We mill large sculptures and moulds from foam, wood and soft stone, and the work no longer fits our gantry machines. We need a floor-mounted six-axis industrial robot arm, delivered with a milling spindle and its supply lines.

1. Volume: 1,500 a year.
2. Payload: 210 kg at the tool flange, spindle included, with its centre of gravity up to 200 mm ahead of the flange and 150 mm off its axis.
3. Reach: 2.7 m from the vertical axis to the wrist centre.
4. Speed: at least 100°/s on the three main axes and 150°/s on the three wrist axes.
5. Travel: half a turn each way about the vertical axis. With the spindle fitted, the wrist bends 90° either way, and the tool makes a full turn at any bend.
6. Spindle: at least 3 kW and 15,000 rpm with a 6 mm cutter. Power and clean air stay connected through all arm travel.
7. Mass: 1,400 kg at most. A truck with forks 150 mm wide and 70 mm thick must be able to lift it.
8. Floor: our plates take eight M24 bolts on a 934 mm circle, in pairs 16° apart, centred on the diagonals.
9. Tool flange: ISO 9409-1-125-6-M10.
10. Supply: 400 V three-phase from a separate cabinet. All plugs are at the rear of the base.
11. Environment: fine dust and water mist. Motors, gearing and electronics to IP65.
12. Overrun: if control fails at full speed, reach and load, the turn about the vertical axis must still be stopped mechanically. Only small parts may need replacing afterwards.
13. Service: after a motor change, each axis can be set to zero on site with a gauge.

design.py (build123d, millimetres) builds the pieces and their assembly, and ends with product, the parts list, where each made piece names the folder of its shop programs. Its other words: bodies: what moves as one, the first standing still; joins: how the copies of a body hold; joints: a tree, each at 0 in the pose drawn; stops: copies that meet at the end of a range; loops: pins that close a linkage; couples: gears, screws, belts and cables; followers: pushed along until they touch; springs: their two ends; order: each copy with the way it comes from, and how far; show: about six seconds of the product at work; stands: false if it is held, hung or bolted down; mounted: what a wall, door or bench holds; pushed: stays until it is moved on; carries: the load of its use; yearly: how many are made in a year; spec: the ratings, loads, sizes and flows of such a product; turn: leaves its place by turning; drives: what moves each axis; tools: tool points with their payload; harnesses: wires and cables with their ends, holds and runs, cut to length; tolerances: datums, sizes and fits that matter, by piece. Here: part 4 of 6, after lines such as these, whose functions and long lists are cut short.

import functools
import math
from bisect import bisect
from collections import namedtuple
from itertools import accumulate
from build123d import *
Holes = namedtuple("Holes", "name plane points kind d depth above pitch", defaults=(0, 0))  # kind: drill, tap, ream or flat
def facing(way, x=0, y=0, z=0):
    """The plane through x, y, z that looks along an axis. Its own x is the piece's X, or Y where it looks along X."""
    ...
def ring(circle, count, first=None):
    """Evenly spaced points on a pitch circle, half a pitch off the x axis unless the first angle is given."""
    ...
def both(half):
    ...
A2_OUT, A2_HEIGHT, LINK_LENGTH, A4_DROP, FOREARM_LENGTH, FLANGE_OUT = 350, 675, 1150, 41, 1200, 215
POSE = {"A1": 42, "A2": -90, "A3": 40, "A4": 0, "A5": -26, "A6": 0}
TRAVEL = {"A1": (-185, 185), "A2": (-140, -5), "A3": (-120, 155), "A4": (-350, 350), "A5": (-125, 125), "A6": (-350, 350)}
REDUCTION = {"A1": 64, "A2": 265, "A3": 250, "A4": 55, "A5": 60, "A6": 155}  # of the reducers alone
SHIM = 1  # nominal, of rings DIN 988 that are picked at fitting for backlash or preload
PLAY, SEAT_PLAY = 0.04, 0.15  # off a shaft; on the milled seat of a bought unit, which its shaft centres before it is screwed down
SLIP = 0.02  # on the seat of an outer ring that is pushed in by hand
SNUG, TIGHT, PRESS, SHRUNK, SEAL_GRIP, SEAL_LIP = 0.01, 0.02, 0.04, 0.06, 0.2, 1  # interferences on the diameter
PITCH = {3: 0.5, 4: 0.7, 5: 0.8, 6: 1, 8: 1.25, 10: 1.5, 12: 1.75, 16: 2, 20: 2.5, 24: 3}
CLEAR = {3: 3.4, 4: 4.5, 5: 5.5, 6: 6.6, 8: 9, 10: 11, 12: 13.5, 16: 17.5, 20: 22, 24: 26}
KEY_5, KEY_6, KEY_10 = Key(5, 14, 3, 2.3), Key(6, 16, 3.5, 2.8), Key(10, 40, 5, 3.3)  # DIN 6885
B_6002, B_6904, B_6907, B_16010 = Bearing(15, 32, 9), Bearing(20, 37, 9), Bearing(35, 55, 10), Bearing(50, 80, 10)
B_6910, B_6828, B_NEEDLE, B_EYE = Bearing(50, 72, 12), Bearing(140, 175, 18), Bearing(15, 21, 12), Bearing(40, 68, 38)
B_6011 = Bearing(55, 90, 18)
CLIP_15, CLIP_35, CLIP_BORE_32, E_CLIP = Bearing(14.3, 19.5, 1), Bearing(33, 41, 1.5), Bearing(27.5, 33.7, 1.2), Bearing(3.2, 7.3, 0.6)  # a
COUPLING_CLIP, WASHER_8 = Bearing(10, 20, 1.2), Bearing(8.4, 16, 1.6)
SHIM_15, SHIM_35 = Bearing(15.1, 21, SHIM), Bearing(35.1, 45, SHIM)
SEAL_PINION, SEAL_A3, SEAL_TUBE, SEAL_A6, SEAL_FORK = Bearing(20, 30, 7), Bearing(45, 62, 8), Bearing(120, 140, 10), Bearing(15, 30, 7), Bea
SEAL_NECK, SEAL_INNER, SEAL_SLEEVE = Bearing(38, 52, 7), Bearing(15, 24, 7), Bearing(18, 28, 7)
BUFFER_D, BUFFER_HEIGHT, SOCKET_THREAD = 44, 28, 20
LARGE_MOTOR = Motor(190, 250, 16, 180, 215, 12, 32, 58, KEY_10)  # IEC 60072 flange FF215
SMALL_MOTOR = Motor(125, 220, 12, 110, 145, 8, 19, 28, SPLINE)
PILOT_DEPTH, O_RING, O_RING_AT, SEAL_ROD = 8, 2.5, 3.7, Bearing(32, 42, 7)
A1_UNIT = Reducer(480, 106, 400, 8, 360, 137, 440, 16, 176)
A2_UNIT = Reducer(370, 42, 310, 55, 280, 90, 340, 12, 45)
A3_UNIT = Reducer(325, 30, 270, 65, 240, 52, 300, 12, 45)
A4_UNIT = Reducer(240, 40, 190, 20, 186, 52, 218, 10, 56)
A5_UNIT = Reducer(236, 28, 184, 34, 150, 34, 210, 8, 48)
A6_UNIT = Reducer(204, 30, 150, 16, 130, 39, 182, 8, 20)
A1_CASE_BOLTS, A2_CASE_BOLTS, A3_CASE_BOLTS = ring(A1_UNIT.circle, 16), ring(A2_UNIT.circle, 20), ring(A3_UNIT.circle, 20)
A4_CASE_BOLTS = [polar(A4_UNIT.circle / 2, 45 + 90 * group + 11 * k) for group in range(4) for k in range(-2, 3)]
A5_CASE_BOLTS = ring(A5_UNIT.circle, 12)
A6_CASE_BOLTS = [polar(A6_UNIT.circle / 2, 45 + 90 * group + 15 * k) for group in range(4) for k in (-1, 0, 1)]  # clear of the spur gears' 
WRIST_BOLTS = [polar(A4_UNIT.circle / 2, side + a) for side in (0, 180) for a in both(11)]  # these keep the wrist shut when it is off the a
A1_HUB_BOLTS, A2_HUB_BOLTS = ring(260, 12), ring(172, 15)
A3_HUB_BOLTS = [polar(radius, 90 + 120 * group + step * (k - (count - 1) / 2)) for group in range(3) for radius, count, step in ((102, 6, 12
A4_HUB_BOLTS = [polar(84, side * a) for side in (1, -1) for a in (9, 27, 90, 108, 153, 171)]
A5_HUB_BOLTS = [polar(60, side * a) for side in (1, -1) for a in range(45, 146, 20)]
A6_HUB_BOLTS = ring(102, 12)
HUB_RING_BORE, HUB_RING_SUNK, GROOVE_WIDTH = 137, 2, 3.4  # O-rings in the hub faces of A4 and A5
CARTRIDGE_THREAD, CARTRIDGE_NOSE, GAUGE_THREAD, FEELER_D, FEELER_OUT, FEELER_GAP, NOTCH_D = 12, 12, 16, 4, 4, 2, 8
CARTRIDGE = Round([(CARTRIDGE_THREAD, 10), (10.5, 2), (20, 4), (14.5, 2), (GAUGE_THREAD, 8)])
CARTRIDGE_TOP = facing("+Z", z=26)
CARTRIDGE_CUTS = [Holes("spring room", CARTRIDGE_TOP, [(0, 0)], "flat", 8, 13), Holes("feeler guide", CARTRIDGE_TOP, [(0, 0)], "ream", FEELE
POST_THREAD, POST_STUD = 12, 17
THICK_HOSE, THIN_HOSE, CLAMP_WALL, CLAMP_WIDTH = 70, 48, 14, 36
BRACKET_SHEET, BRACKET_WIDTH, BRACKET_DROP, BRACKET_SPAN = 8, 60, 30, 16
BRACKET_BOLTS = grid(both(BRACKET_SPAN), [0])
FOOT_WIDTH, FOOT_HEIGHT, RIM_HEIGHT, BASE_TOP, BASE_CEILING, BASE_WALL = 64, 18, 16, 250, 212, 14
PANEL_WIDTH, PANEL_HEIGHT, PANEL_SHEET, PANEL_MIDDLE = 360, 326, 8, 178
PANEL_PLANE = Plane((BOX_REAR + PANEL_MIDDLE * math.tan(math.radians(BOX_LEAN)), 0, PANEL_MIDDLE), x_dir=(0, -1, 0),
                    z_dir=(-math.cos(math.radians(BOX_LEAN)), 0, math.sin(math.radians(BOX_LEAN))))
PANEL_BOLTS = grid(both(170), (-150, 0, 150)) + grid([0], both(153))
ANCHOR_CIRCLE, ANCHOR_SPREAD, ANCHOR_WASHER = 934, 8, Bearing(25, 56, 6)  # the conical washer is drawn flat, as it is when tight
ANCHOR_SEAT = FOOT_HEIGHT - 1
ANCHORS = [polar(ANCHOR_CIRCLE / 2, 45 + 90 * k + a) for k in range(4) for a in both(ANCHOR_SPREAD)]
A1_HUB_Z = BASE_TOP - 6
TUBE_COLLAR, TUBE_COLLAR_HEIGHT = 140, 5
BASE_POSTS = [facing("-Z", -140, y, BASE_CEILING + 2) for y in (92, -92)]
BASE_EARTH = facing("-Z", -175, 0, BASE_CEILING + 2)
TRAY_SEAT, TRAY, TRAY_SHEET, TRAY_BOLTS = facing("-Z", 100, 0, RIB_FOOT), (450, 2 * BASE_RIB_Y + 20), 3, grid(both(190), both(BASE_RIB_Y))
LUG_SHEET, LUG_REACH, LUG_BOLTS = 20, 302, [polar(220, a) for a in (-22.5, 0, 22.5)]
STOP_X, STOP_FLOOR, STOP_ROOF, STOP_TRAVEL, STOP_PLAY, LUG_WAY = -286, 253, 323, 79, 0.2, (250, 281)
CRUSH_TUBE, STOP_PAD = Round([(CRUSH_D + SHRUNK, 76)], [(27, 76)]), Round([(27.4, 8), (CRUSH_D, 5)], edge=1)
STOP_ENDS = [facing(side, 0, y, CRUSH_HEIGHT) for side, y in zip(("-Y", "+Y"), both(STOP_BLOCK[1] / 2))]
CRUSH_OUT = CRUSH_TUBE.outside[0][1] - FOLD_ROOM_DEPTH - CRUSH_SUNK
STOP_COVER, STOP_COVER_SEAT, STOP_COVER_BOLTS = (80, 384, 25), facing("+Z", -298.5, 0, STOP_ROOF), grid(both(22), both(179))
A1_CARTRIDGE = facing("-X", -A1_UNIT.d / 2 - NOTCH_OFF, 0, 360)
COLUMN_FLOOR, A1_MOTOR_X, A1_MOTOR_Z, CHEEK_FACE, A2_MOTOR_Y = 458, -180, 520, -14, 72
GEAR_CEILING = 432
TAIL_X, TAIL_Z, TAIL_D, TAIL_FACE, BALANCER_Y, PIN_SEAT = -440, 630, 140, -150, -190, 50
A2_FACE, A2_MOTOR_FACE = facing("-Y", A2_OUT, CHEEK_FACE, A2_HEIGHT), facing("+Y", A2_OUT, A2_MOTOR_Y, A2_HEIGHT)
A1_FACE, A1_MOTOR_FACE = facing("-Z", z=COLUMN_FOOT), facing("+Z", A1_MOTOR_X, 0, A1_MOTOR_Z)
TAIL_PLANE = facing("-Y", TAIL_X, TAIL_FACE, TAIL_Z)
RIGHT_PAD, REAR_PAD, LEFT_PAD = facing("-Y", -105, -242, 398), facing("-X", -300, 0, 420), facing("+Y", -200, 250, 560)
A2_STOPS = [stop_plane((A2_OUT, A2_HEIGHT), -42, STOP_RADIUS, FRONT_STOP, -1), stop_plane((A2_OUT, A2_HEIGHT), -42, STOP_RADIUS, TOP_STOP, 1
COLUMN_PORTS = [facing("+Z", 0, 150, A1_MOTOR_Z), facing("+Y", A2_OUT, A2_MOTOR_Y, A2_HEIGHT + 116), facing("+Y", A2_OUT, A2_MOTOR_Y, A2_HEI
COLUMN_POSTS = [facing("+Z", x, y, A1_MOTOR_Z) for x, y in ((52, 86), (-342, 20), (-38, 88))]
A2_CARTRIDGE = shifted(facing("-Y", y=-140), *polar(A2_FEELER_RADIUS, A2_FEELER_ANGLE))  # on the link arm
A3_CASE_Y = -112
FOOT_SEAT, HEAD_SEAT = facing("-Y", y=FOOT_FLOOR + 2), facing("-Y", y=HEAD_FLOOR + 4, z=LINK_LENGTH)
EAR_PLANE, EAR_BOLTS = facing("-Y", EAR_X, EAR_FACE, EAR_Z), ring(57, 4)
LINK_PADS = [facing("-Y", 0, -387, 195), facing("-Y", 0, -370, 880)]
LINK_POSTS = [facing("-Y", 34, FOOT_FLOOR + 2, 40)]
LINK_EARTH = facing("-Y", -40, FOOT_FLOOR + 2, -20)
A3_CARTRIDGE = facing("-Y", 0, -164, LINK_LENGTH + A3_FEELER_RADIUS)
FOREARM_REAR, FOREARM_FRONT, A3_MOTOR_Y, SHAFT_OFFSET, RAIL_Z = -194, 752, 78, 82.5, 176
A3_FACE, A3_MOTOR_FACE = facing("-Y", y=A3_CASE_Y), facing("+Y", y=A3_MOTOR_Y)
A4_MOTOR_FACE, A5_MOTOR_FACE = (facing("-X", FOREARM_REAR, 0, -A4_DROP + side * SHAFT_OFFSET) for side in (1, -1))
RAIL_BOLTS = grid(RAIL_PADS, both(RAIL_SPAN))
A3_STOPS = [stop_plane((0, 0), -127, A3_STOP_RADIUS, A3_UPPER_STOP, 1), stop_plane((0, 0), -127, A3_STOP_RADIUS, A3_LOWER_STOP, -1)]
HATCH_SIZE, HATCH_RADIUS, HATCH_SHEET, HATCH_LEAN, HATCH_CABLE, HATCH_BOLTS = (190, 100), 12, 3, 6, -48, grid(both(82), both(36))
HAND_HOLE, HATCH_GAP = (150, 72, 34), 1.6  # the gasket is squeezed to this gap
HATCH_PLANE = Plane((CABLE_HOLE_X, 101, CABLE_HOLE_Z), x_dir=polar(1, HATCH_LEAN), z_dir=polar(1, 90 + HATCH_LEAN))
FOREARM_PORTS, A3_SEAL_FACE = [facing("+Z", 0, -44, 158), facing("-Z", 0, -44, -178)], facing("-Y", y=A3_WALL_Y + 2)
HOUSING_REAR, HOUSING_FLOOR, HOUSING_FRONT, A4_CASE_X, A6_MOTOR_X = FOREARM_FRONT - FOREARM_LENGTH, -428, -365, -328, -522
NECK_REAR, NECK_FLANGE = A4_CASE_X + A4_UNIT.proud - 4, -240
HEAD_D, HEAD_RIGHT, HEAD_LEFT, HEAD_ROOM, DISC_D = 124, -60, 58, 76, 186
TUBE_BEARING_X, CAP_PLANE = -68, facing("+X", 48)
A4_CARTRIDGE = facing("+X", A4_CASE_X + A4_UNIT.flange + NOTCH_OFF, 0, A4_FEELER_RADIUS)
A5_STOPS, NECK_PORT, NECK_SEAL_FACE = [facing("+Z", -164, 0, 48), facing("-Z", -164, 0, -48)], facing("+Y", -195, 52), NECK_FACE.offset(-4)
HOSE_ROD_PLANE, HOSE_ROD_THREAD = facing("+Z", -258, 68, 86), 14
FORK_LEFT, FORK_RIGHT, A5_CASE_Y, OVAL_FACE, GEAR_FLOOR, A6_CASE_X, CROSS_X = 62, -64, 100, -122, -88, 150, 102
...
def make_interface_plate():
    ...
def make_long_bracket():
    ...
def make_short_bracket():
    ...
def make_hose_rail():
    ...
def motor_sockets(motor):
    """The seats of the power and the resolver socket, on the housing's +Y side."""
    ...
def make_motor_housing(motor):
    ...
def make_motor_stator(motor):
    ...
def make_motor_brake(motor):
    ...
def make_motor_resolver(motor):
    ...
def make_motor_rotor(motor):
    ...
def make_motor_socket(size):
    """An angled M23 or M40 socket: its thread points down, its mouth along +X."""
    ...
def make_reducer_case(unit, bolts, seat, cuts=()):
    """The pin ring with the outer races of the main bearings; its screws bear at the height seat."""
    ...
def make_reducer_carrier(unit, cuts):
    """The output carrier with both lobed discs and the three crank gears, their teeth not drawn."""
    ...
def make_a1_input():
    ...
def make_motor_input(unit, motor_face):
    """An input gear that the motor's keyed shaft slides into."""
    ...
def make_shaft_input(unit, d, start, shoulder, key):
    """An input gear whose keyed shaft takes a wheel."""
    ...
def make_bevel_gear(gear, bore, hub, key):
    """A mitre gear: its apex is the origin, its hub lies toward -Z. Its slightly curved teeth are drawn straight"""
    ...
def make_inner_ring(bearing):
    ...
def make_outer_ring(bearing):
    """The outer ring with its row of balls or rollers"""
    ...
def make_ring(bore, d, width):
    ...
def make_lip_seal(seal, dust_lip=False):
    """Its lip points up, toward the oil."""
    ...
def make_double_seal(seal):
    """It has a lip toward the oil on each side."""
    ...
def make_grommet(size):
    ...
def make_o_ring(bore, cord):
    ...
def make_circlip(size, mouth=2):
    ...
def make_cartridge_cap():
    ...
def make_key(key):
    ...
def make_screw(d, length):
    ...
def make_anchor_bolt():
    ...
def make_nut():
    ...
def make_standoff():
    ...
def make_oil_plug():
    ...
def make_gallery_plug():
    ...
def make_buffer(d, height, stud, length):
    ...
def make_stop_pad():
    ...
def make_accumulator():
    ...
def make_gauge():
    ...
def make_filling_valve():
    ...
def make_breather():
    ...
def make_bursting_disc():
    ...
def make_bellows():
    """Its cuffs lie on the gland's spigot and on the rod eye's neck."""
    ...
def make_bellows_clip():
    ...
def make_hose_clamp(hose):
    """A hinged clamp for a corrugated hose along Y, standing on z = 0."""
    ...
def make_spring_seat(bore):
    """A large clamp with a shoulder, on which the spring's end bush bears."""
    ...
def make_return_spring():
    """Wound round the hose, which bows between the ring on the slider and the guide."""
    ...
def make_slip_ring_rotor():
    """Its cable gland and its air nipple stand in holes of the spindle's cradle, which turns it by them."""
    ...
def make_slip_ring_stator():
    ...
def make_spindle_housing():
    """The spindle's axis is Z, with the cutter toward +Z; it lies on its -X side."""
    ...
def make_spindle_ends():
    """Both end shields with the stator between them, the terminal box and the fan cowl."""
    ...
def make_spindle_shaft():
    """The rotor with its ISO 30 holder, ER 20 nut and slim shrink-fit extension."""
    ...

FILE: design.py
def make_cutter():
    with BuildPart() as cutter:
        spin([(0, EXTENSION_END - CUTTER_SHANK), (CUTTER_D / 2, EXTENSION_END - CUTTER_SHANK), (CUTTER_D / 2, CUTTER_TIP, CUTTER_D / 2 - 0.5), (0, CUTTER_TIP)])
        for side in (1, -1):  # straight flutes
            slab(4, 4, CUTTER_TIP - 30, CUTTER_TIP, mode=CUT, at=(3 * side, 2 * side))
    return cutter.part


def make_power_socket():
    with BuildPart() as socket:
        slab(45, 141, 0, 4, radius=4)
        slab(43, 120, 4, 29, radius=5)
        slab(34, 111, -14, 0, radius=2)
        slab(35, 112, 18, 29, mode=CUT, radius=2)
        for y in both(42):  # locking levers
            slab(57, 14, 12, 17, radius=2, at=(0, y))
        rod(CLEAR[4], 0, 4, mode=CUT, points=MOTOR_SOCKET_BOLTS)
    return socket.part


def make_bulkhead(thread, flats, d, outside, inside, bore=0):
    with BuildPart() as fitting:
        extrude(hexagon(Plane.XY, flats), STUD_COLLAR)
        rod(d, STUD_COLLAR, outside)
        rod(thread, -inside, 0)
        if bore:
            rod(bore, -inside, outside, mode=CUT)
    return fitting.part


def make_air_coupling():
    """A bulkhead fitting with a sliding shut-off sleeve: a push-in port behind the plate, and a thread for the filter in front."""
    with BuildPart() as coupling:
        extrude(hexagon(Plane.XY, 27), 8)
        spin([(0, -16), (7, -16), (7, 8), (11, 8), (11, 13), (16, 13, 2), (16, 33, 2), (11, 33), (11, COUPLING_OUT), (0, COUPLING_OUT)])
        rod(6, -16, COUPLING_OUT, mode=CUT)
        rod(14, COUPLING_OUT - 14, COUPLING_OUT, mode=CUT)
    return coupling.part


def make_air_filter():
    r, end = FILTER_D / 2, FILTER_LENGTH
    with BuildPart() as body:
        extrude(hexagon(Plane.XY, 22), 9)
        spin([(0, -12), (7, -12), (7, 9), (r, 9, 5), (r, 30), (r + 2, 30, 1), (r + 2, 42, 1), (r, 42), (r - 1, end - 22, 9), (8, end - 18), (8, end, 1), (0, end)])
        rod(6, -12, end, mode=CUT)
    return body.part


# ================================================================ Where the links and shafts stand
COLUMN = Rot(0, 0, -POSE["A1"])
LINK_ARM = COLUMN * Pos(A2_OUT, 0, A2_HEIGHT) * Rot(0, POSE["A2"] + 90, 0)
ARM = LINK_ARM * Pos(0, 0, LINK_LENGTH) * Rot(0, POSE["A3"] - 90, 0)
ARM_END = ARM * Pos(FOREARM_LENGTH, 0, -A4_DROP)
WRIST = ARM_END * Rot(-POSE["A4"], 0, 0)
SWIVEL = WRIST * Rot(0, POSE["A5"], 0)
TOOL = SWIVEL * Pos(FLANGE_OUT, 0, 0) * Rot(-POSE["A6"], 0, 0)
BALANCER = COLUMN * Pos(TAIL_X, BALANCER_Y, TAIL_Z) * Rot(0, -math.degrees(math.atan2(PIVOTS.Z, PIVOTS.X)), 0)
FLOOR, FLIP = Location(), Rot(180, 0, 0)


def on(frame, plane, height=0, angle=0):
    """The place over a plane of a link, turned about the plane's normal."""
    return frame * plane.location * Pos(0, 0, height) * Rot(0, 0, angle)


def up(place, height):
    return place * Pos(0, 0, height)


def spread(place, points, height=0):
    return [place * Pos(x, y, height) for x, y in points]


def keyed(shaft, key, d, *heights):
    return [shaft * Pos(d / 2 - key.sunk, 0, z) for z in heights]


def motor_place(frame, face, sockets):
    """A motor on its face, with its sockets toward a side of the link."""
    return frame * Plane(face.origin, x_dir=Vector(sockets).cross(-face.z_dir), z_dir=-face.z_dir).location


def upright(plane):
    return Plane(plane.origin, x_dir=Vector(0, 0, 1).cross(plane.z_dir), z_dir=plane.z_dir)


CASE = {"A1": on(COLUMN, A1_FACE), "A2": on(COLUMN, A2_FACE), "A3": on(ARM, A3_FACE), "A4": on(ARM_END, facing("+X", A4_CASE_X)),
        "A5": on(SWIVEL, A5_FACE), "A6": on(SWIVEL, A6_FACE)}
CARRIER = {"A1": on(FLOOR, A1_FACE), "A2": on(LINK_ARM, facing("-Y", y=CHEEK_FACE)), "A3": on(LINK_ARM, facing("-Y", 0, A3_CASE_Y, LINK_LENGTH)),
           "A4": on(WRIST, facing("+X", A4_CASE_X)), "A5": on(WRIST, A5_FACE), "A6": on(TOOL, facing("+X", A6_CASE_X - FLANGE_OUT))}
LARGE_MOTORS = [motor_place(COLUMN, A1_MOTOR_FACE, (-1, 0, 0)), motor_place(COLUMN, A2_MOTOR_FACE, (0, 0, -1)), motor_place(ARM, A3_MOTOR_FACE, (0, 0, 1))]
SMALL_MOTORS = [motor_place(ARM, A4_MOTOR_FACE, (0, 1, 0)), motor_place(ARM, A5_MOTOR_FACE, (0, 1, 0)), motor_place(ARM_END, A6_MOTOR_FACE, (0, 1, 0))]
LARGE_ROTORS = [LARGE_MOTORS[0] * Rot(0, 0, 180 / A1_PINION_TEETH.teeth), CASE["A2"] * Pos(0, 0, CHEEK_FACE - A2_MOTOR_Y), CASE["A3"] * Pos(0, 0, A3_CASE_Y - A3_MOTOR_Y)]
SMALL_ROTORS = [place * Rot(0, 0, angle) for place, angle in zip(SMALL_MOTORS, (90, 90, 90 - POSE["A5"]))]
SOCKET_TURNS = ((180 + 45, 180), (0, 0), (0, 0), (-90, -90), (-90, -90), (90, 90))
SOCKETS = [on(place, seat, 0, angle) for place, motor, angles in zip(LARGE_MOTORS + SMALL_MOTORS, [LARGE_MOTOR] * 3 + [SMALL_MOTOR] * 3, SOCKET_TURNS)
           for seat, angle in zip(motor_sockets(motor), angles)]
SOCKET_SIZES = [40, 23] * 3 + [23, 23] * 3
# Along the forearm, z of these places is x from the wrist centre; across the wrist it is y.
ROLL = on(ARM_END, facing("+X"))
PINIONS, INNER_SHAFT = spread(ROLL, PINION_PLACES), ROLL * Rot(0, 0, -POSE["A5"])
CROSS = [on(SWIVEL, facing("+Y", x), 0, 180 / SMALL_BEVEL.teeth) for x, _ in CROSS_PLACES]
SLEEVES = spread(on(SWIVEL, facing("+Y")), CROSS_PLACES, SLEEVE_Y)
IDLE = on(SWIVEL, facing("+Y", CROSS_X / 2), 0, 180 / IDLER_TEETH.teeth - 180 / SMALL_BEVEL.teeth)
PITCH_SHAFT, TOOL_SHAFT = on(WRIST, facing("+Y"), 0, 180 / LARGE_BEVEL.teeth), on(SWIVEL, facing("+X"))
SMALL_BEARINGS = [*(up(sleeve, z) for sleeve in SLEEVES for z in (0, length_of(SLEEVE) - B_6002.width)), *(up(IDLE, IDLER_Y - y) for y in (B_6002.width, IDLER_TEETH.width))]
PINION_BEARINGS = [up(place, x) for x in (HOUSING_FLOOR - B_6904.width, HOUSING_FRONT) for place in PINIONS]
TUBE_BEARINGS = [up(ROLL, x) for x in (REAR_BEARING_X, TUBE_BEARING_X)]
# On each cross shaft: behind the spur gear, at the collar for the bearings' preload, and behind the mitre gear for its backlash.
SMALL_SHIMS = [*(up(place, y) for place in CROSS for y in (SLEEVE_Y - SHIM, SLEEVE_Y + B_6002.width, -SMALL_BEVEL.start)),
               *(up(IDLE, IDLER_Y - B_6002.width - k * SHIM) for k in (1, 2)), up(INNER_SHAFT, THRUST_BEARING_X + B_6002.width), up(INNER_SHAFT, -SMALL_BEVEL.start),
               up(TOOL_SHAFT, CROSS_X + SMALL_BEVEL.start - SHIM)]
LARGE_BEVELS = [ROLL, PITCH_SHAFT * FLIP]
CIRCLIPS = [up(IDLE, IDLER_Y - IDLER_TEETH.width - CLIP_15.width), *(up(INNER_SHAFT, x) for x in A6_SHAFT_CLIPS[::-1]), *(up(place, SPUR_Y - CLIP_15.width) for place in CROSS)]
PINION_BEARING, PINION_END = COLUMN * Pos(A1_MOTOR_X, 0, GEAR_CEILING), up(LARGE_ROTORS[0], A1_MOTOR_Z - A1_WHEEL_Z + 1)
PINION_SEAT = up(PINION_END, -A1_PINION.inside[0][1])
STOP_LUG, TRAILING_STOP = up(CASE["A1"], A1_UNIT.flange), Pos(STOP_X, 0, STOP_FLOOR)
FLANGE, ADAPTER_PLATE = on(TOOL, facing("+X", -FLANGE_HEIGHT), 0, TOOL_PIN_ANGLE), on(TOOL, facing("+X", -ADAPTER_PILOT), 0, TOOL_PIN_ANGLE)
SADDLE, SPINDLE = on(TOOL, facing("+X", ADAPTER_TOP)), TOOL * Pos(SPINDLE_X, 0, 0) * FLIP
HOSE_ARM = on(WRIST, HOSE_ROD_PLANE, -HOSE_ROD_STUD)
RING_ROTOR, RING_STATOR = on(TOOL, facing("+X")), on(SWIVEL, facing("+X", FLANGE_OUT))
RING_INLET = on(RING_STATOR, SLIP_RING_INLET, INLET_LENGTH)
STROKE = on(BALANCER, facing("+X"))
GLAND_FROM, ROD_FROM = HEAD_TO - GLAND.outside[0][1], PIVOTS.length - ROD_EYE_NECK + 28 - length_of(PISTON_ROD)
EYE_BEARINGS = [on(BALANCER, facing("+Y", x, -B_EYE.width / 2)) for x in (0, PIVOTS.length)]
TAIL_PIN, EAR_PIN = on(COLUMN, TAIL_PLANE, -REAR_PIN.outside[0][1]), on(LINK_ARM, EAR_PLANE, FRONT_PIN.outside[0][1])
TAIL_COVER = on(COLUMN, TAIL_PLANE, TAIL_FACE - BALANCER_Y + B_EYE.width / 2)
PANEL = on(FLOOR, PANEL_PLANE)
BOARD_COVER, BLANKING_PLATE = PANEL * Pos(*BOARD_AT, PANEL_SHEET), PANEL * Pos(*BLANK_AT, PANEL_SHEET)
BOARD, BOARD_BOX, HATCH = up(BOARD_COVER * FLIP, STANDOFF), PANEL * Pos(*BOARD_AT) * FLIP, on(ARM, HATCH_PLANE, HATCH_GAP)
EARTH_STUDS = [PANEL * Pos(*EARTH_AT, PANEL_SHEET), on(LINK_ARM, LINK_EARTH), on(FLOOR, BASE_EARTH)]
EARTH_RINGS = [up(EARTH_STUDS[0] * FLIP, PANEL_SHEET), *(up(stud, STUD_COLLAR) for stud in EARTH_STUDS[1:])]
EARTH_NUTS = [*(up(seat, count * RING_TERMINAL) for seat, count in zip(EARTH_RINGS, (2, 1, 2))), up(EARTH_STUDS[0], STUD_COLLAR)]
LONG_BRACKETS, SHORT_BRACKETS = [on(COLUMN, upright(pad)) for pad in (RIGHT_PAD, REAR_PAD)], [on(COLUMN, upright(LEFT_PAD))]
THICK_CLAMPS = [on(SHORT_BRACKETS[0], clamp_seat(SHORT_REACH)), *(on(place, clamp_seat(LONG_REACH)) for place in LONG_BRACKETS[::-1]),
                *(on(LINK_ARM, pad) for pad in LINK_PADS), on(ARM, SUPPLY_CLAMP_SEAT)]
THIN_CLAMPS = [on(LONG_BRACKETS[0], clamp_seat(INNER_REACH)), *(on(ARM, seat) for seat in (CABLE_CLAMP_SEAT, LOOP_CLAMP_SEAT)), on(HOSE_ARM, HOSE_ROD_CUTS[0].plane, 0, 90)]

SPRING_COLLAR, SPRING_SEAT, INTERFACE = on(ARM, COLLAR_SEAT), on(ARM, GUIDE_SEAT, 0, 180), on(ARM, INTERFACE_FOOT)
AIR_COUPLING, AIR_FILTER = (on(INTERFACE, INTERFACE_AIR, height) for height in (0, COUPLING_OUT))
CLAMPS = [*THICK_CLAMPS, *THIN_CLAMPS, SPRING_SEAT]
TIE_POSTS = [on(frame, post, 0, angle) for frame, posts, angle in ((FLOOR, BASE_POSTS, 90), (COLUMN, COLUMN_POSTS, 0), (LINK_ARM, LINK_POSTS, 0)) for post in posts]
ROUND_SOCKETS = [PANEL * Pos(*SPINDLE_SOCKET_AT, PANEL_SHEET), on(SPINDLE, SPINDLE_SOCKET), on(INTERFACE, INTERFACE_SOCKET)]
DATA_SOCKET = PANEL * Pos(*DATA_SOCKET_AT, PANEL_SHEET)
AIR_UNIONS = [PANEL * Pos(*AIR_AT, PANEL_SHEET), on(SPINDLE, SPINDLE_AIR)]
CARTRIDGE_HOLDER = on(CASE["A6"], HOLDER_SEAT)
CARTRIDGES = [on(frame, seat, -CARTRIDGE_NOSE) for frame, seat in ((FLOOR, A1_CARTRIDGE), (LINK_ARM, A2_CARTRIDGE), (LINK_ARM, A3_CARTRIDGE), (WRIST, A4_CARTRIDGE),
                                                                   (SWIVEL, A5_CARTRIDGE), (CARTRIDGE_HOLDER, A6_CARTRIDGE))]
FEELER_SPRINGS = [on(place, CARTRIDGE_TOP, -CARTRIDGE_CUTS[0].depth) for place in CARTRIDGES]
OIL_PLUGS = [*(on(COLUMN, port) for port in COLUMN_PORTS), on(CASE["A1"], A1_DRAIN), *(on(ARM, port) for port in FOREARM_PORTS), on(ARM_END, HOUSING_PORT),
             on(CASE["A5"], ROUND_COVER_PORT, A5_UNIT.flange), on(on(SWIVEL, OVAL_PLANE), OVAL_COVER_PORT), on(ARM_END, HOUSING_FILLER), on(WRIST, NECK_PORT),
             on(SWIVEL, A6_PORT)]
LARGE_KEYS = [*keyed(up(ROLL, A5_TUBE_X), KEY_6, B_6907.bore, *A5_TUBE_KEYS), *keyed(ROLL, KEY_6, B_6910.bore, A4_WHEEL_X + KEY_6.length / 2 + KEY_INSET),
              *keyed(PITCH_SHAFT, KEY_6, B_6907.bore, A5_INPUT_Y + KEY_6.length / 2 + KEY_INSET)]
SMALL_KEYS = [*keyed(up(INNER_SHAFT, A6_SHAFT_X), KEY_5, THIN_SHAFT_D, A6_SHAFT_KEY),
              *(key for place in CROSS for key in keyed(up(place, CROSS_SHAFT_Y), KEY_5, THIN_SHAFT_D, *CROSS_SHAFT_KEYS)),
              *keyed(TOOL_SHAFT, KEY_5, THIN_SHAFT_D, A6_INPUT_X + KEY_5.length / 2 + KEY_INSET)]
COUPLINGS = [end for place in PINIONS for end in (up(place, DRIVE_SHAFT_X + COUPLING_SUNK) * FLIP, up(place, DRIVE_SHAFT_X + DRIVE_SHAFT_LENGTH - COUPLING_SUNK))]
BELLOWS_FROM, PISTON_FROM = HEAD_TO + GLAND_FLANGE, ROD_FROM - 2
ROD_SEAL_AT, ROD_GUIDE_AT, WIPER_AT = (GLAND_FROM + z for _, z, _ in GLAND.recesses)

if __name__ == "__main__":
    assembly = Compound(children=[
        # Base and axis A1
        FLOOR * make_base_frame(),  # Base frame-1
        *[place * make_ring(*ANCHOR_WASHER) for place in spread(FLOOR, ANCHORS, ANCHOR_SEAT)],  # Anchor washer
        *[place * make_anchor_bolt() for place in spread(FLOOR, ANCHORS, ANCHOR_SEAT + ANCHOR_WASHER.width)],  # Anchor bolt
        PANEL * make_connector_panel(),  # Connector panel-1
        *[place * make_screw(6, 14) for place in spread(PANEL, PANEL_BOLTS, PANEL_SHEET)],  # Panel screw
        PANEL * Pos(*MOTOR_SOCKET_AT, PANEL_SHEET) * make_power_socket(),  # Power socket-1
        *[place * make_screw(4, 10) for place in spread(PANEL * Pos(*MOTOR_SOCKET_AT), MOTOR_SOCKET_BOLTS, PANEL_SHEET + 4)],  # Socket screw
        BLANKING_PLATE * make_blanking_plate(),  # Blanking plate-1
        *[place * make_screw(4, 10) for place in spread(BLANKING_PLATE, BLANK_BOLTS, BLANK_SHEET)],  # Blanking plate screw
        *[place * make_bulkhead(SOCKET_THREAD, 27, 23, 26, 12) for place in ROUND_SOCKETS],  # Round socket
        *[place * make_bulkhead(14, 17, 14, 18, 16, 6) for place in AIR_UNIONS],  # Air union
        DATA_SOCKET * make_bulkhead(14, 21, 17, 22, 12),  # Data socket-1
        *[place * make_bulkhead(8, 13, 8, 18, 18) for place in EARTH_STUDS],  # Earth stud
        *[place * make_nut() for place in EARTH_NUTS],  # Earth nut
        BOARD_BOX * make_board_box(),  # Board box-1
        *[place * make_screw(5, 12) for place in spread(BOARD_BOX, BOARD_BOX_BOLTS, BOARD_BOX_WALL)],  # Board box screw
        up(BOARD_BOX, BOARD_BOX_DEPTH - BOARD_BOX_WALL - 3) * make_grommet(BOX_GROMMET),  # Box grommet-1
        up(BOARD_COVER, -GASKET_RECESS) * make_cover_gasket(),  # Cover gasket-1
        up(BOARD_COVER, COVER_SHEET) * FLIP * make_board_cover(),  # Board cover-1
        *[place * make_screw(5, 14) for place in spread(BOARD_COVER, COVER_BOLTS, COVER_SHEET)],  # Board cover screw
        *[place * make_standoff() for place in spread(BOARD, BOARD_BOLTS, -STANDOFF)],  # Standoff
        BOARD * make_resolver_board(),  # Resolver board-1
        *[place * make_screw(3, 6) for place in spread(BOARD, BOARD_BOLTS, BOARD_THICKNESS)],  # Board screw
        up(FLOOR, A1_HUB_Z - TUBE_COLLAR_HEIGHT) * make_cable_tube(),  # Cable tube-1
        up(FLOOR, A1_HUB_Z - TUBE_COLLAR_HEIGHT + TUBE_RING_AT) * make_o_ring(A1_BORE - 5, O_RING),  # Tube O-ring-1
        up(FLOOR, A1_HUB_Z - TUBE_COLLAR_HEIGHT + length_of(CABLE_TUBE) + TUBE_LINER.outside[-1][1] - length_of(TUBE_LINER)) * make_tube_liner(),  # Tube liner-1
        TRAILING_STOP * make_trailing_stop(),  # Trailing stop-1
        *[on(TRAILING_STOP, end, CRUSH_OUT - length_of(CRUSH_TUBE)) * make_crush_tube() for end in STOP_ENDS],  # Crush tube
        *[on(TRAILING_STOP, end, CRUSH_OUT - STOP_PAD.outside[0][1]) * make_stop_pad() for end in STOP_ENDS],  # Stop pad
        on(FLOOR, STOP_COVER_SEAT) * make_stop_cover(),  # Stop cover-1
        *[place * make_screw(12, 50) for place in spread(on(FLOOR, STOP_COVER_SEAT), STOP_COVER_BOLTS, STOP_COVER[2])],  # Stop cover screw
        on(FLOOR, TRAY_SEAT) * make_cable_tray(),  # Cable tray-1
        *[place * make_screw(6, 14) for place in spread(on(FLOOR, TRAY_SEAT), TRAY_BOLTS, TRAY_SHEET)],  # Tray screw
        STOP_LUG * make_stop_lug(),  # Stop lug-1
        *[place * make_screw(20, 45) for place in spread(STOP_LUG, LUG_BOLTS, LUG_SHEET)],  # Stop lug screw
        CASE["A1"] * make_reducer_case(A1_UNIT, A1_CASE_BOLTS, CASE_SEAT["A1"], CASE_CUTS["A1"]),  # A1 reducer case-1
        CARRIER["A1"] * make_reducer_carrier(A1_UNIT, HUB_CUTS["A1"]),  # A1 reducer carrier-1
        CASE["A1"] * make_a1_input(),  # A1 reducer input-1
        up(CASE["A1"], -O_RING_AT) * make_o_ring(A1_UNIT.pilot - 5, O_RING),  # A1 O-ring-1
        *[place * make_screw(16, 70) for place in spread(CASE["A1"], A1_CASE_BOLTS, CASE_SEAT["A1"])],  # A1 case screw
        *[place * make_screw(16, 55) for place in spread(FLIP, A1_HUB_BOLTS, -BASE_CEILING - 2)],  # A1 hub screw
        up(COLUMN, A1_WHEEL_Z) * make_a1_wheel(),  # A1 wheel-1
        *[place * make_screw(6, 30) for place in spread(COLUMN, WHEEL_BOLTS, A1_WHEEL_Z + A1_WHEEL_TEETH.width)],  # A1 wheel screw
        PINION_END * FLIP * make_a1_pinion(),  # A1 pinion-1
        PINION_SEAT * make_ring(*PINION_WASHER),  # A1 pinion washer-1
        up(PINION_SEAT, PINION_WASHER.width) * make_screw(12, 80),  # A1 pinion screw-1
        PINION_BEARING * make_inner_ring(B_6011),  # A1 pinion bearing inner ring-1
        PINION_BEARING * make_outer_ring(B_6011),  # A1 pinion bearing outer ring-1
        up(COLUMN, GEAR_CEILING) * make_inner_ring(B_6828),  # A1 wheel bearing inner ring-1
        up(COLUMN, GEAR_CEILING) * make_outer_ring(B_6828),  # A1 wheel bearing outer ring-1
        up(COLUMN, GEAR_CEILING + B_6828.width + SEAL_TUBE.width + 2) * FLIP * make_lip_seal(SEAL_TUBE, dust_lip=True),  # Cable tube seal-1
        # Column, main motors and axis A2
        COLUMN * make_column(),  # Column-1
        *[place * make_motor_housing(LARGE_MOTOR) for place in LARGE_MOTORS],  # Main motor housing
        *[place * make_motor_stator(LARGE_MOTOR) for place in LARGE_MOTORS],  # Main motor stator
        *[place * make_motor_brake(LARGE_MOTOR) for place in LARGE_MOTORS],  # Main motor brake
        *[place * make_motor_resolver(LARGE_MOTOR) for place in LARGE_MOTORS],  # Main motor resolver
        *[place * make_motor_rotor(LARGE_MOTOR) for place in LARGE_ROTORS],  # Main motor rotor
        *[up(place, O_RING_AT) * make_o_ring(LARGE_MOTOR.pilot - 5, O_RING) for place in LARGE_MOTORS],  # Motor O-ring
        *[place * make_screw(12, 30) for motor in LARGE_MOTORS[:2] for place in spread(motor * FLIP, ring(LARGE_MOTOR.circle, 4), LARGE_MOTOR.flange)],  # Main motor screw
        *[place * make_screw(12, 40) for place in spread(LARGE_MOTORS[2] * FLIP, ring(LARGE_MOTOR.circle, 4), LARGE_MOTOR.flange)],  # Elbow motor screw
        *[place * make_motor_socket(size) for place, size in zip(SOCKETS, SOCKET_SIZES) if size == 40],  # Large motor socket
        *[place * make_motor_socket(size) for place, size in zip(SOCKETS, SOCKET_SIZES) if size == 23],  # Motor socket
        CASE["A2"] * make_reducer_case(A2_UNIT, A2_CASE_BOLTS, CASE_SEAT["A2"]),  # A2 reducer case-1
        CARRIER["A2"] * make_reducer_carrier(A2_UNIT, HUB_CUTS["A2"]),  # A2 reducer carrier-1
        CASE["A2"] * make_motor_input(A2_UNIT, A2_MOTOR_Y - CHEEK_FACE),  # A2 reducer input-1
        up(CASE["A2"], -O_RING_AT) * make_o_ring(A2_UNIT.pilot - 5, O_RING),  # A2 O-ring-1
        *[place * make_screw(12, 50) for place in spread(CASE["A2"], A2_CASE_BOLTS, CASE_SEAT["A2"])],  # A2 case screw
        *[place * make_screw(16, 60) for place in spread(on(LINK_ARM, FOOT_SEAT), A2_HUB_BOLTS)],  # A2 hub screw
        *[on(frame, stop) * make_buffer(BUFFER_D, BUFFER_HEIGHT, 10, 15) for frame, stops in ((COLUMN, A2_STOPS), (ARM, A3_STOPS)) for stop in stops],  # Stop buffer
        *[up(place, -POST_STUD) * make_tie_post() for place in TIE_POSTS],  # Tie post
        *[place * make_zeroing_cartridge() for place in CARTRIDGES],  # Zeroing cartridge
        *[up(place, -FEELER_OUT) * make_feeler() for place in CARTRIDGES],  # Feeler
        *[place * make_feeler_spring() for place in FEELER_SPRINGS],  # Feeler spring
        *[up(place, -E_CLIP.width) * make_circlip(E_CLIP) for place in CARTRIDGES],  # Feeler clip
        *[up(place, CARTRIDGE_NOSE + CARTRIDGE.outside[2][1]) * make_cartridge_cap() for place in CARTRIDGES],  # Cartridge cap
        *[place * make_oil_plug() for place in OIL_PLUGS],  # Oil plug
        # Link arm and balancer
        LINK_ARM * make_link_arm(),  # Link arm-1
        BALANCER * make_rear_eye(),  # Rear eye-1
        up(STROKE, TUBE_FROM) * make_cylinder_tube(),  # Cylinder tube-1
        BALANCER * make_cylinder_head(),  # Cylinder head-1
        up(STROKE, GLAND_FROM) * make_gland(),  # Gland-1
        up(STROKE, ROD_SEAL_AT + SEAL_ROD.width + 1) * FLIP * make_lip_seal(SEAL_ROD),  # Rod seal-1
        up(STROKE, ROD_GUIDE_AT + 0.1) * make_ring(ROD_D + PLAY, ROD_D + PLAY + 2 * GUIDE_STRIP, ROD_GUIDE - 0.2),  # Rod guide strip-1
        up(STROKE, WIPER_AT + 0.2) * make_ring(WIPER.bore - 0.6, WIPER.d + SEAL_GRIP, WIPER.width - 0.4),  # Rod wiper-1
        up(STROKE, GLAND_FROM + 9) * make_o_ring(CYLINDER_BORE - 3, 3),  # Gland O-ring-1
        *[place * make_screw(8, 30) for place in spread(STROKE, GLAND_BOLTS, BELLOWS_FROM)],  # Gland screw
        up(STROKE, ROD_FROM) * make_piston_rod(),  # Piston rod-1
        up(STROKE, PISTON_FROM) * make_piston(),  # Piston-1
        up(STROKE, PISTON_FROM + length_of(PISTON) - 2) * make_o_ring(20.5, 3),  # Piston O-ring-1
        *[up(STROKE, PISTON_FROM + z + 0.1) * make_ring(d, d + 2 * GUIDE_STRIP, width - 0.2) for d, z, width in PISTON.grooves[1:]],  # Piston guide strip
        up(STROKE, ROD_FROM + 10) * make_ring(PISTON.grooves[0][0], CYLINDER_BORE + 1, 6),  # Piston seal-1
        BALANCER * Pos(PIVOTS.length, 0, 0) * make_rod_eye(),  # Rod eye-1
        up(STROKE, BELLOWS_FROM) * make_bellows(),  # Bellows-1
        *[up(STROKE, BELLOWS_FROM + z + 1) * make_bellows_clip() for z in (0, BELLOWS_LENGTH - CUFF_LENGTH)],  # Bellows clip
        *[on(BALANCER, port) * make_ring(*BONDED_18) for port in ACCUMULATOR_PORTS],  # Large bonded seal
        *[on(BALANCER, port, BONDED_18.width) * make_accumulator() for port in ACCUMULATOR_PORTS],  # Accumulator
        on(BALANCER, GALLERY_MOUTHS[0], -1) * make_bursting_disc(),  # Bursting disc-1
        on(BALANCER, GALLERY_MOUTHS[1], -1) * make_gallery_plug(),  # Gallery plug-1
        *[on(BALANCER, port) * make_ring(*BONDED_10) for port in (GAUGE_PORT, VALVE_PORT)],  # Small bonded seal
        on(BALANCER, GAUGE_PORT, BONDED_10.width) * make_gauge(),  # Pressure gauge-1
        on(BALANCER, VALVE_PORT, BONDED_10.width) * make_filling_valve(),  # Filling valve-1
        on(BALANCER, BREATHER_PORT) * make_breather(),  # Breather-1
        *[place * make_inner_ring(B_EYE) for place in EYE_BEARINGS],  # Eye bearing inner ring
        *[place * make_outer_ring(B_EYE) for place in EYE_BEARINGS],  # Eye bearing outer ring
        TAIL_PIN * make_rear_pin(),  # Rear pin-1
        TAIL_COVER * make_eye_cover(),  # Eye cover-1
        *[place * make_ring(*WASHER_8) for place in spread(TAIL_COVER, PIN_BOLTS, length_of(EYE_COVER))],  # Eye cover washer
        *[place * make_screw(8, 40) for place in spread(TAIL_COVER, PIN_BOLTS, length_of(EYE_COVER) + WASHER_8.width)],  # Eye cover screw
        EAR_PIN * FLIP * make_front_pin(),  # Front pin-1
        *[place * make_screw(6, 20) for place in spread(EAR_PIN, EAR_BOLTS)],  # Front pin screw
        # Axis A3, forearm and wrist motors
        CASE["A3"] * make_reducer_case(A3_UNIT, A3_CASE_BOLTS, CASE_SEAT["A3"], CASE_CUTS["A3"]),  # A3 reducer case-1
        CARRIER["A3"] * make_reducer_carrier(A3_UNIT, HUB_CUTS["A3"]),  # A3 reducer carrier-1
        CASE["A3"] * make_motor_input(A3_UNIT, A3_MOTOR_Y - A3_CASE_Y),  # A3 reducer input-1
        up(CASE["A3"], -O_RING_AT) * make_o_ring(A3_UNIT.pilot - 5, O_RING),  # A3 O-ring-1
        on(ARM, A3_SEAL_FACE, -SEAL_A3.width - 1) * make_lip_seal(SEAL_A3),  # A3 input seal-1
        *[place * make_screw(12, 45) for place in spread(CASE["A3"], A3_CASE_BOLTS, CASE_SEAT["A3"])],  # A3 case screw
        *[place * make_screw(12, 45) for place in spread(on(LINK_ARM, HEAD_SEAT), A3_HUB_BOLTS)],  # A3 hub screw
        ARM * make_forearm(),  # Forearm-1
        on(ARM, HATCH_PLANE) * make_hatch_gasket(),  # Hatch gasket-1
        HATCH * make_hatch_cover(),  # Hatch cover-1
        HATCH * Pos(HATCH_CABLE, 0, -3) * make_grommet(HATCH_GROMMET),  # Hatch grommet-1
        *[place * make_screw(6, 16) for place in spread(HATCH, HATCH_BOLTS, HATCH_SHEET)],  # Hatch screw
        *[place * make_motor_housing(SMALL_MOTOR) for place in SMALL_MOTORS],  # Wrist motor housing
        *[place * make_motor_stator(SMALL_MOTOR) for place in SMALL_MOTORS],  # Wrist motor stator
        *[place * make_motor_brake(SMALL_MOTOR) for place in SMALL_MOTORS],  # Wrist motor brake
        *[place * make_motor_resolver(SMALL_MOTOR) for place in SMALL_MOTORS],  # Wrist motor resolver
        *[place * make_motor_rotor(SMALL_MOTOR) for place in SMALL_ROTORS],  # Wrist motor rotor
        *[place * make_screw(8, 30) for motor in SMALL_MOTORS for place in spread(motor * FLIP, ring(SMALL_MOTOR.circle, 4), SMALL_MOTOR.flange)],  # Wrist motor screw
        *[up(place, DRIVE_SHAFT_X) * make_drive_shaft() for place in PINIONS],  # Drive shaft
        *[place * make_coupling() for place in COUPLINGS],  # Coupling
        *[place * make_key(KEY_6) for place in LARGE_KEYS],  # Large key
        *[place * make_key(KEY_5) for place in SMALL_KEYS],  # Small key
        # Spur stages and axis A4
        ARM_END * make_gear_housing(),  # Gear housing-1
        up(ROLL, HOUSING_FRONT) * make_bearing_plate(),  # Bearing plate-1
        *[place * make_ring(0, 8, 20) for place in spread(ROLL, DOWELS, HOUSING_FRONT - 10)],  # Housing dowel
        up(PINIONS[0], PINION_X) * make_a4_pinion(),  # A4 pinion-1
        up(PINIONS[1], PINION_X) * make_a5_pinion(),  # A5 pinion-1
        *[place * make_inner_ring(B_6904) for place in PINION_BEARINGS],  # Pinion bearing inner ring
        *[place * make_outer_ring(B_6904) for place in PINION_BEARINGS],  # Pinion bearing outer ring
        *[up(place, HOUSING_FRONT + B_6904.width) * make_ring(*PINION_SPRING) for place in PINIONS],  # Pinion wave spring
        *[up(place, HOUSING_REAR) * make_lip_seal(SEAL_PINION) for place in PINIONS],  # Pinion seal

        up(ROLL, SEAL_CARRIER_X) * make_seal_carrier(),  # Seal carrier-1
        *[place * make_screw(5, 20) for place in spread(on(ARM_END, CARRIER_FACE), SEAL_CARRIER_BOLTS, SEAL_CARRIER.outside[1][1])],  # Seal carrier screw
        up(ROLL, SEAL_CARRIER_X) * make_lip_seal(SEAL_A6),  # A6 shaft seal-1
        up(ROLL, THRUST_BEARING_X) * make_inner_ring(B_6002),  # A6 shaft bearing inner ring-1
        up(ROLL, THRUST_BEARING_X) * make_outer_ring(B_6002),  # A6 shaft bearing outer ring-1
        up(ROLL, THRUST_BEARING_X + B_6002.width) * make_circlip(CLIP_BORE_32),  # Bore circlip-1
        *[place * make_screw(8, 120) for place in spread(on(ARM_END, HOUSING_BACK), WRIST_BOLTS, -CLOSING_SUNK)],  # Closing screw
        up(ROLL, A4_WHEEL_X) * make_a4_wheel(),  # A4 wheel-1
        up(ROLL, HOUSING_FRONT) * make_inner_ring(B_6910),  # A4 wheel bearing inner ring-1
        up(ROLL, HOUSING_FRONT) * make_outer_ring(B_6910),  # A4 wheel bearing outer ring-1
        CASE["A4"] * make_reducer_case(A4_UNIT, A4_CASE_BOLTS, CASE_SEAT["A4"], CASE_CUTS["A4"]),  # A4 reducer case-1
        CARRIER["A4"] * make_reducer_carrier(A4_UNIT, HUB_CUTS["A4"]),  # A4 reducer carrier-1
        CASE["A4"] * make_shaft_input(A4_UNIT, B_6910.bore - SLIP, A4_WHEEL_X - A4_CASE_X, HOUSING_FRONT + B_6910.width - A4_CASE_X, KEY_6),  # A4 reducer input-1
        up(CASE["A4"], -O_RING_AT) * make_o_ring(A4_UNIT.pilot - 5, O_RING),  # A4 O-ring-1
        *[place * make_screw(10, 170) for place in spread(CASE["A4"], A4_CASE_BOLTS, CASE_SEAT["A4"])],  # A4 case screw
        *[place * make_screw(10, 45) for place in spread(on(WRIST, facing("+X", NECK_FLANGE - 1)), A4_HUB_BOLTS)],  # A4 hub screw
        # Wrist body and axis A5
        WRIST * make_wrist_body(),  # Wrist body-1
        on(WRIST, NECK_SEAL_FACE, -SEAL_NECK.width - 1) * make_double_seal(SEAL_NECK),  # Neck seal-1
        *[on(CARRIER[axis], face, -HUB_RING_SUNK / 2) * make_o_ring(HUB_RING_BORE, O_RING) for axis, face in zip(("A4", "A5"), HUB_FACES.values())],  # Hub O-ring
        *[on(WRIST, stop) * make_buffer(20, 5, 6, 6) for stop in A5_STOPS],  # Wrist buffer
        on(WRIST, CAP_PLANE, -8) * make_ring(0, HEAD_ROOM + SEAL_GRIP, 8),  # End cap-1
        up(ROLL, A5_WHEEL_X) * FLIP * make_a5_wheel(),  # A5 wheel-1
        up(ROLL, A5_TUBE_X) * make_a5_tube(),  # A5 tube-1
        up(ROLL, A5_TUBE_X + 1) * make_double_seal(SEAL_INNER),  # Inner shaft seal-1
        *[place * make_inner_ring(B_6907) for place in TUBE_BEARINGS],  # Tube bearing inner ring
        *[place * make_outer_ring(B_6907) for place in TUBE_BEARINGS],  # Tube bearing outer ring
        up(ROLL, REAR_BEARING_X + B_6907.width) * make_ring(*WAVE_SPRING),  # Wave spring-1
        up(ROLL, REAR_BEARING_X - CLIP_35.width) * make_circlip(CLIP_35),  # Tube circlip-1
        *[place * make_bevel_gear(LARGE_BEVEL, B_6907.bore - SNUG, LARGE_HUB, KEY_6) for place in LARGE_BEVELS],  # Large mitre gear
        *[up(place, -LARGE_BEVEL.start) * make_ring(*SHIM_35) for place in LARGE_BEVELS],  # Large shim
        CASE["A5"] * make_reducer_case(A5_UNIT, A5_CASE_BOLTS, CASE_SEAT["A5"], CASE_CUTS["A5"]),  # A5 reducer case-1
        CARRIER["A5"] * make_reducer_carrier(A5_UNIT, HUB_CUTS["A5"]),  # A5 reducer carrier-1
        up(PITCH_SHAFT, A5_CASE_Y) * make_shaft_input(A5_UNIT, B_6907.bore + SNUG, A5_INPUT_Y - A5_CASE_Y, LARGE_BEVEL.start - A5_CASE_Y, KEY_6),  # A5 reducer input-1
        up(CASE["A5"], -O_RING_AT) * make_o_ring(A5_UNIT.pilot - 5, O_RING),  # A5 O-ring-1
        *[place * make_screw(8, 40) for place in spread(CASE["A5"], A5_CASE_BOLTS, CASE_SEAT["A5"])],  # A5 case screw
        *[place * make_screw(10, 95) for place in spread(CARRIER["A5"], A5_HUB_BOLTS, A5_UNIT.proud)],  # A5 hub screw
        up(CASE["A5"], A5_UNIT.flange) * make_round_cover(),  # Round cover-1
        *[place * make_screw(6, 40) for place in spread(CASE["A5"], ROUND_COVER_BOLTS, A5_UNIT.flange + ROUND_COVER_SEAT)],  # Round cover screw
        on(WRIST, facing("+Y", y=HEAD_RIGHT)) * make_lip_seal(SEAL_FORK),  # Fork seal-1
        on(WRIST, facing("+Y", y=HEAD_RIGHT), SEAL_FORK.width) * make_inner_ring(B_16010),  # Support bearing inner ring-1
        on(WRIST, facing("+Y", y=HEAD_RIGHT), SEAL_FORK.width) * make_outer_ring(B_16010),  # Support bearing outer ring-1
        # Swivel housing and the drive of axis A6
        SWIVEL * make_swivel_housing(),  # Swivel housing-1
        up(INNER_SHAFT, A6_COUPLING_X) * make_a6_coupling(),  # A6 coupling-1
        up(INNER_SHAFT, COUPLING_CLIP_X) * make_circlip(COUPLING_CLIP, 8.3),  # Coupling clip-1
        up(INNER_SHAFT, A6_SHAFT_X) * make_a6_shaft(),  # A6 shaft-1
        up(ROLL, A5_TUBE_X + length_of(A5_TUBE) - B_NEEDLE.width) * make_ring(B_NEEDLE.bore + PLAY, B_NEEDLE.d, B_NEEDLE.width),  # Needle bearing-1
        *[place * make_bevel_gear(SMALL_BEVEL, THIN_SHAFT_D - SNUG, SMALL_HUB, KEY_5) for place in (INNER_SHAFT, *CROSS, up(TOOL_SHAFT, CROSS_X) * FLIP)],  # Small mitre gear
        *[place * make_ring(*SHIM_15) for place in SMALL_SHIMS],  # Small shim
        *[place * make_bearing_sleeve() for place in SLEEVES],  # Bearing sleeve
        *[up(place, B_6002.width + SLEEVE_SEAL_SEAT - SEAL_SLEEVE.width) * make_double_seal(SEAL_SLEEVE) for place in SLEEVES],  # Sleeve seal
        *[place * make_screw(4, 14) for sleeve in SLEEVES for place in spread(sleeve * FLIP, SLEEVE_BOLTS)],  # Sleeve screw
        *[place * make_inner_ring(B_6002) for place in SMALL_BEARINGS],  # Small bearing inner ring
        *[place * make_outer_ring(B_6002) for place in SMALL_BEARINGS],  # Small bearing outer ring
        *[up(place, CROSS_SHAFT_Y) * make_cross_shaft() for place in CROSS],  # Cross shaft
        *[up(place, SPUR_Y) * make_spur_gear() for place in CROSS],  # Spur gear
        up(IDLE, AXLE_Y) * FLIP * make_idler_axle(),  # Idler axle-1
        up(IDLE, IDLER_Y - IDLER_TEETH.width) * make_idler_gear(),  # Idler gear-1
        *[place * make_circlip(CLIP_15) for place in CIRCLIPS],  # Circlip
        on(SWIVEL, OVAL_PLANE) * make_oval_cover(),  # Oval cover-1
        *[place * make_screw(6, 20) for place in spread(on(SWIVEL, OVAL_PLANE), OVAL_BOLTS, COVER_SEAT)],  # Oval cover screw
        CASE["A6"] * make_reducer_case(A6_UNIT, A6_CASE_BOLTS, CASE_SEAT["A6"], CASE_CUTS["A6"]),  # A6 reducer case-1
        CARRIER["A6"] * Rot(0, 0, TOOL_PIN_ANGLE) * make_reducer_carrier(A6_UNIT, HUB_CUTS["A6"]),  # A6 reducer carrier-1
        CASE["A6"] * make_shaft_input(A6_UNIT, THIN_SHAFT_D - PLAY, A6_INPUT_X - A6_CASE_X, CROSS_X + SMALL_BEVEL.start - A6_CASE_X, KEY_5),  # A6 reducer input-1
        up(CASE["A6"], -O_RING_AT) * make_o_ring(A6_UNIT.pilot - 5, O_RING),  # A6 O-ring-1
        *[place * make_screw(8, 35) for place in spread(CASE["A6"], A6_CASE_BOLTS, CASE_SEAT["A6"])],  # A6 case screw
        CARTRIDGE_HOLDER * make_cartridge_holder(),  # Cartridge holder-1
        *[place * make_screw(5, 25) for place in spread(CARTRIDGE_HOLDER, HOLDER_BOLTS, HOLDER[2])],  # Holder screw
        FLANGE * make_tool_flange(),  # Tool flange-1
        *[place * make_screw(8, 30) for place in spread(FLANGE, A6_HUB_BOLTS, FLANGE_HEIGHT - TOOL_FLANGE_CUTS[0].depth)],  # A6 hub screw
        # Spindle
        FLANGE * Pos(*TOOL_PIN[0], FLANGE_HEIGHT - 10) * make_ring(0, 10, 20),  # Tool dowel-1
        ADAPTER_PLATE * make_adapter_plate(),  # Adapter plate-1
        *[place * make_screw(10, 25) for place in spread(ADAPTER_PLATE, TOOL_BOLTS, length_of(ADAPTER) - ADAPTER_CUTS[0].depth)],  # Tool screw
        RING_ROTOR * make_slip_ring_rotor(),  # Slip ring rotor-1
        RING_STATOR * make_slip_ring_stator(),  # Slip ring stator-1
        SADDLE * make_spindle_bracket(),  # Spindle bracket-1
        *[place * make_screw(8, 25) for place in spread(SADDLE, SADDLE_BOLTS, SADDLE_FOOT)],  # Spindle bracket screw
        *[place * make_screw(8, 25) for place in spread(SADDLE * FLIP, SPINDLE_BOLTS, -SADDLE_CUTS[2].depth)],  # Spindle screw
        SPINDLE * make_spindle_housing(),  # Spindle housing-1
        SPINDLE * make_spindle_ends(),  # Spindle stator-1
        SPINDLE * make_spindle_shaft(),  # Spindle rotor-1
        SPINDLE * make_cutter(),  # Cutter-1
        HOSE_ARM * make_hose_rod(),  # Hose rod-1
        # Hose pack
        *[place * make_long_bracket() for place in LONG_BRACKETS],  # Long bracket
        *[place * make_short_bracket() for place in SHORT_BRACKETS],  # Short bracket
        *[place * make_screw(8, 16) for bracket in LONG_BRACKETS + SHORT_BRACKETS for place in spread(bracket, BRACKET_BOLTS, BRACKET_SHEET)],  # Bracket screw
        ARM * make_hose_rail(),  # Hose rail-1
        *[place * make_screw(10, 25) for place in spread(ARM, RAIL_BOLTS, RAIL_TOP)],  # Rail screw
        INTERFACE * make_interface_plate(),  # Interface plate-1
        *[place * make_screw(8, 16) for place in spread(INTERFACE, INTERFACE_BOLTS, BRACKET_SHEET)],  # Interface plate screw
        AIR_COUPLING * make_air_coupling(),  # Air coupling-1
        AIR_FILTER * make_air_filter(),  # Air filter-1
        *[place * make_hose_clamp(THICK_HOSE) for place in THICK_CLAMPS],  # Large hose clamp
        *[place * make_hose_clamp(THIN_HOSE) for place in THIN_CLAMPS],  # Small hose clamp
        SPRING_SEAT * make_spring_seat(BUSH_BORE),  # Spring seat-1
        SPRING_COLLAR * make_spring_seat(BUSH_BORE),  # Spring collar-1
        SPRING_COLLAR * make_hose_slider(),  # Hose slider-1
        *[place * make_screw(8, 30) for place in spread(SPRING_COLLAR, CLAMP_BOLTS, CLAMP_FOOT)],  # Slider screw
        *[place * make_screw(8, 20) for clamp in CLAMPS for place in spread(clamp, CLAMP_BOLTS, CLAMP_FOOT)],  # Clamp screw
        ARM * make_return_spring(),  # Hose spring-1
    ])


# ================================================================ The product
def point(place, x=0, y=0, z=0):
    return [round(v, 4) for v in (place * Pos(x, y, z)).position]


def toward(place, x=0, y=0, z=1):
    return [round(v, 7) for v in ((place * Pos(x, y, z)).position - place.position).normalized()]


def move(place, x=0, y=0, z=0):
    return point(Location((0, 0, 0), place.orientation), x, y, z)


def some(piece, *numbers):
    return [f"{piece}-{n}" for n in numbers]


def every(piece, places):
    return some(piece, *range(1, len(places) + 1))


def share(piece, k, count):
    """The k-th set of count copies."""
    return some(piece, *range((k - 1) * count + 1, k * count + 1))


def singles(*pieces):
    return [f"{piece}-1" for piece in pieces]


def thread(d, start, end, pitch=None, male=True):
    return {"male": male, "d": d, "pitch": pitch or PITCH[d], "from": [0, 0, start], "to": [0, 0, end]}


def made(piece, material, finish, cuts=(), threads=()):
    listed = [*threads_of(cuts), *threads]
    return {piece: {"folder": piece.lower().replace(" ", "_"), "material": material, "finish": finish, **({"threads": listed} if listed else {})}}


def bought(piece, name, finish="steel", material="steel", **more):
    return {piece: {"bought": name, "finish": finish, "material": material, **more}}


def bearing_pieces(piece, name, size):
    return {f"{piece} {side} ring": {"bought": f"{name} {size.bore} x {size.d} x {size.width}", "finish": "steel", "material": "bearing steel 100Cr6"} for side in ("inner", "outer")}


def seal_piece(piece, size, kind="rotary shaft seal"):
    return bought(piece, f"{kind} {size.bore} x {size.d} x {size.width}, FKM", "brown rubber", "rubber FKM")


def motor_pieces(piece, name, motor, grams):
    sockets = threads_of([Holes("socket", seat, [(0, 0)], "tap", SOCKET_THREAD, 9, 0, 1) for seat in motor_sockets(motor)])
    centre = threads_of(SHAFT_CENTRE if motor is LARGE_MOTOR else [])
    return {**bought(f"{piece} housing", name, "black paint", "aluminium", grams=round(0.24 * grams), threads=sockets),
            **bought(f"{piece} stator", name, "copper", grams=round(0.38 * grams)), **bought(f"{piece} rotor", name, grams=round(0.25 * grams), threads=centre),
            **bought(f"{piece} brake", name, "blackened steel", grams=round(0.12 * grams)), **bought(f"{piece} resolver", name, "copper", grams=round(0.01 * grams))}


def reducer_pieces(axis, kind, unit, grams):
    name = f"{kind} cycloidal reducer with main bearings and output seal, {RATED[axis]} N m, {REDUCTION[axis]}:1"
    return {**bought(f"{axis} reducer case", name, ORANGE, grams=round(0.42 * grams), threads=threads_of(CASE_CUTS[axis])),
            **bought(f"{axis} reducer carrier", name, grams=round(0.55 * grams), threads=threads_of(HUB_CUTS[axis])),
            **bought(f"{axis} reducer input", name, threads=threads_of(A1_INPUT_CUTS if axis == "A1" else [])),
            **bought(f"{axis} O-ring", f"ORING {unit.pilot - 5}x{O_RING}", "black rubber", "rubber NBR")}


def stator(piece, k):
    return [f"{piece} {part}-{k}" for part in ("housing", "stator", "brake", "resolver")]


def motor_screws(axis):
    return share("Elbow motor screw", 1, 4) if axis == 3 else share("Main motor screw" if axis < 3 else "Wrist motor screw", (axis - 1) % 3 + 1, 4)


def sockets_of(axis):
    """The power and the resolver socket of an axis's motor."""
    return [f"Large motor socket-{axis}", f"Motor socket-{axis}"] if axis < 4 else some("Motor socket", 2 * axis - 4, 2 * axis - 3)


def fixed_motor(piece, k, axis):
    return stator(piece, k) + motor_screws(axis) + sockets_of(axis)


def cartridges(*numbers):
    return [f"{piece}-{k}" for k in numbers for piece in ("Zeroing cartridge", "Feeler spring", "Cartridge cap")]


def rings(piece, *numbers):
    return [f"{piece} {side} ring-{n}" for n in numbers for side in ("inner", "outer")]


CLAMP_NAMES = every("Large hose clamp", THICK_CLAMPS) + every("Small hose clamp", THIN_CLAMPS) + singles("Spring seat")


def clamps(*numbers):
    return [copy for k in numbers for copy in (CLAMP_NAMES[k - 1], *share("Clamp screw", k, 2))]


def hinge(name, fixed, place, axis=(0, 0, 1), moves=None, **more):
    return {"name": name, "type": "hinge", "on": fixed, "moves": moves or name, "at": point(place), "axis": toward(place, *axis), **more}


def slide(name, fixed, place, axis, travel, moves=None, **more):
    return {**hinge(name, fixed, place, axis, moves, range=travel, **more), "type": "slide"}


def main_axis(name, fixed, moves, place, axis):
    return hinge(name, fixed, place, axis, moves, range=[end - POSE[name] for end in TRAVEL[name]])
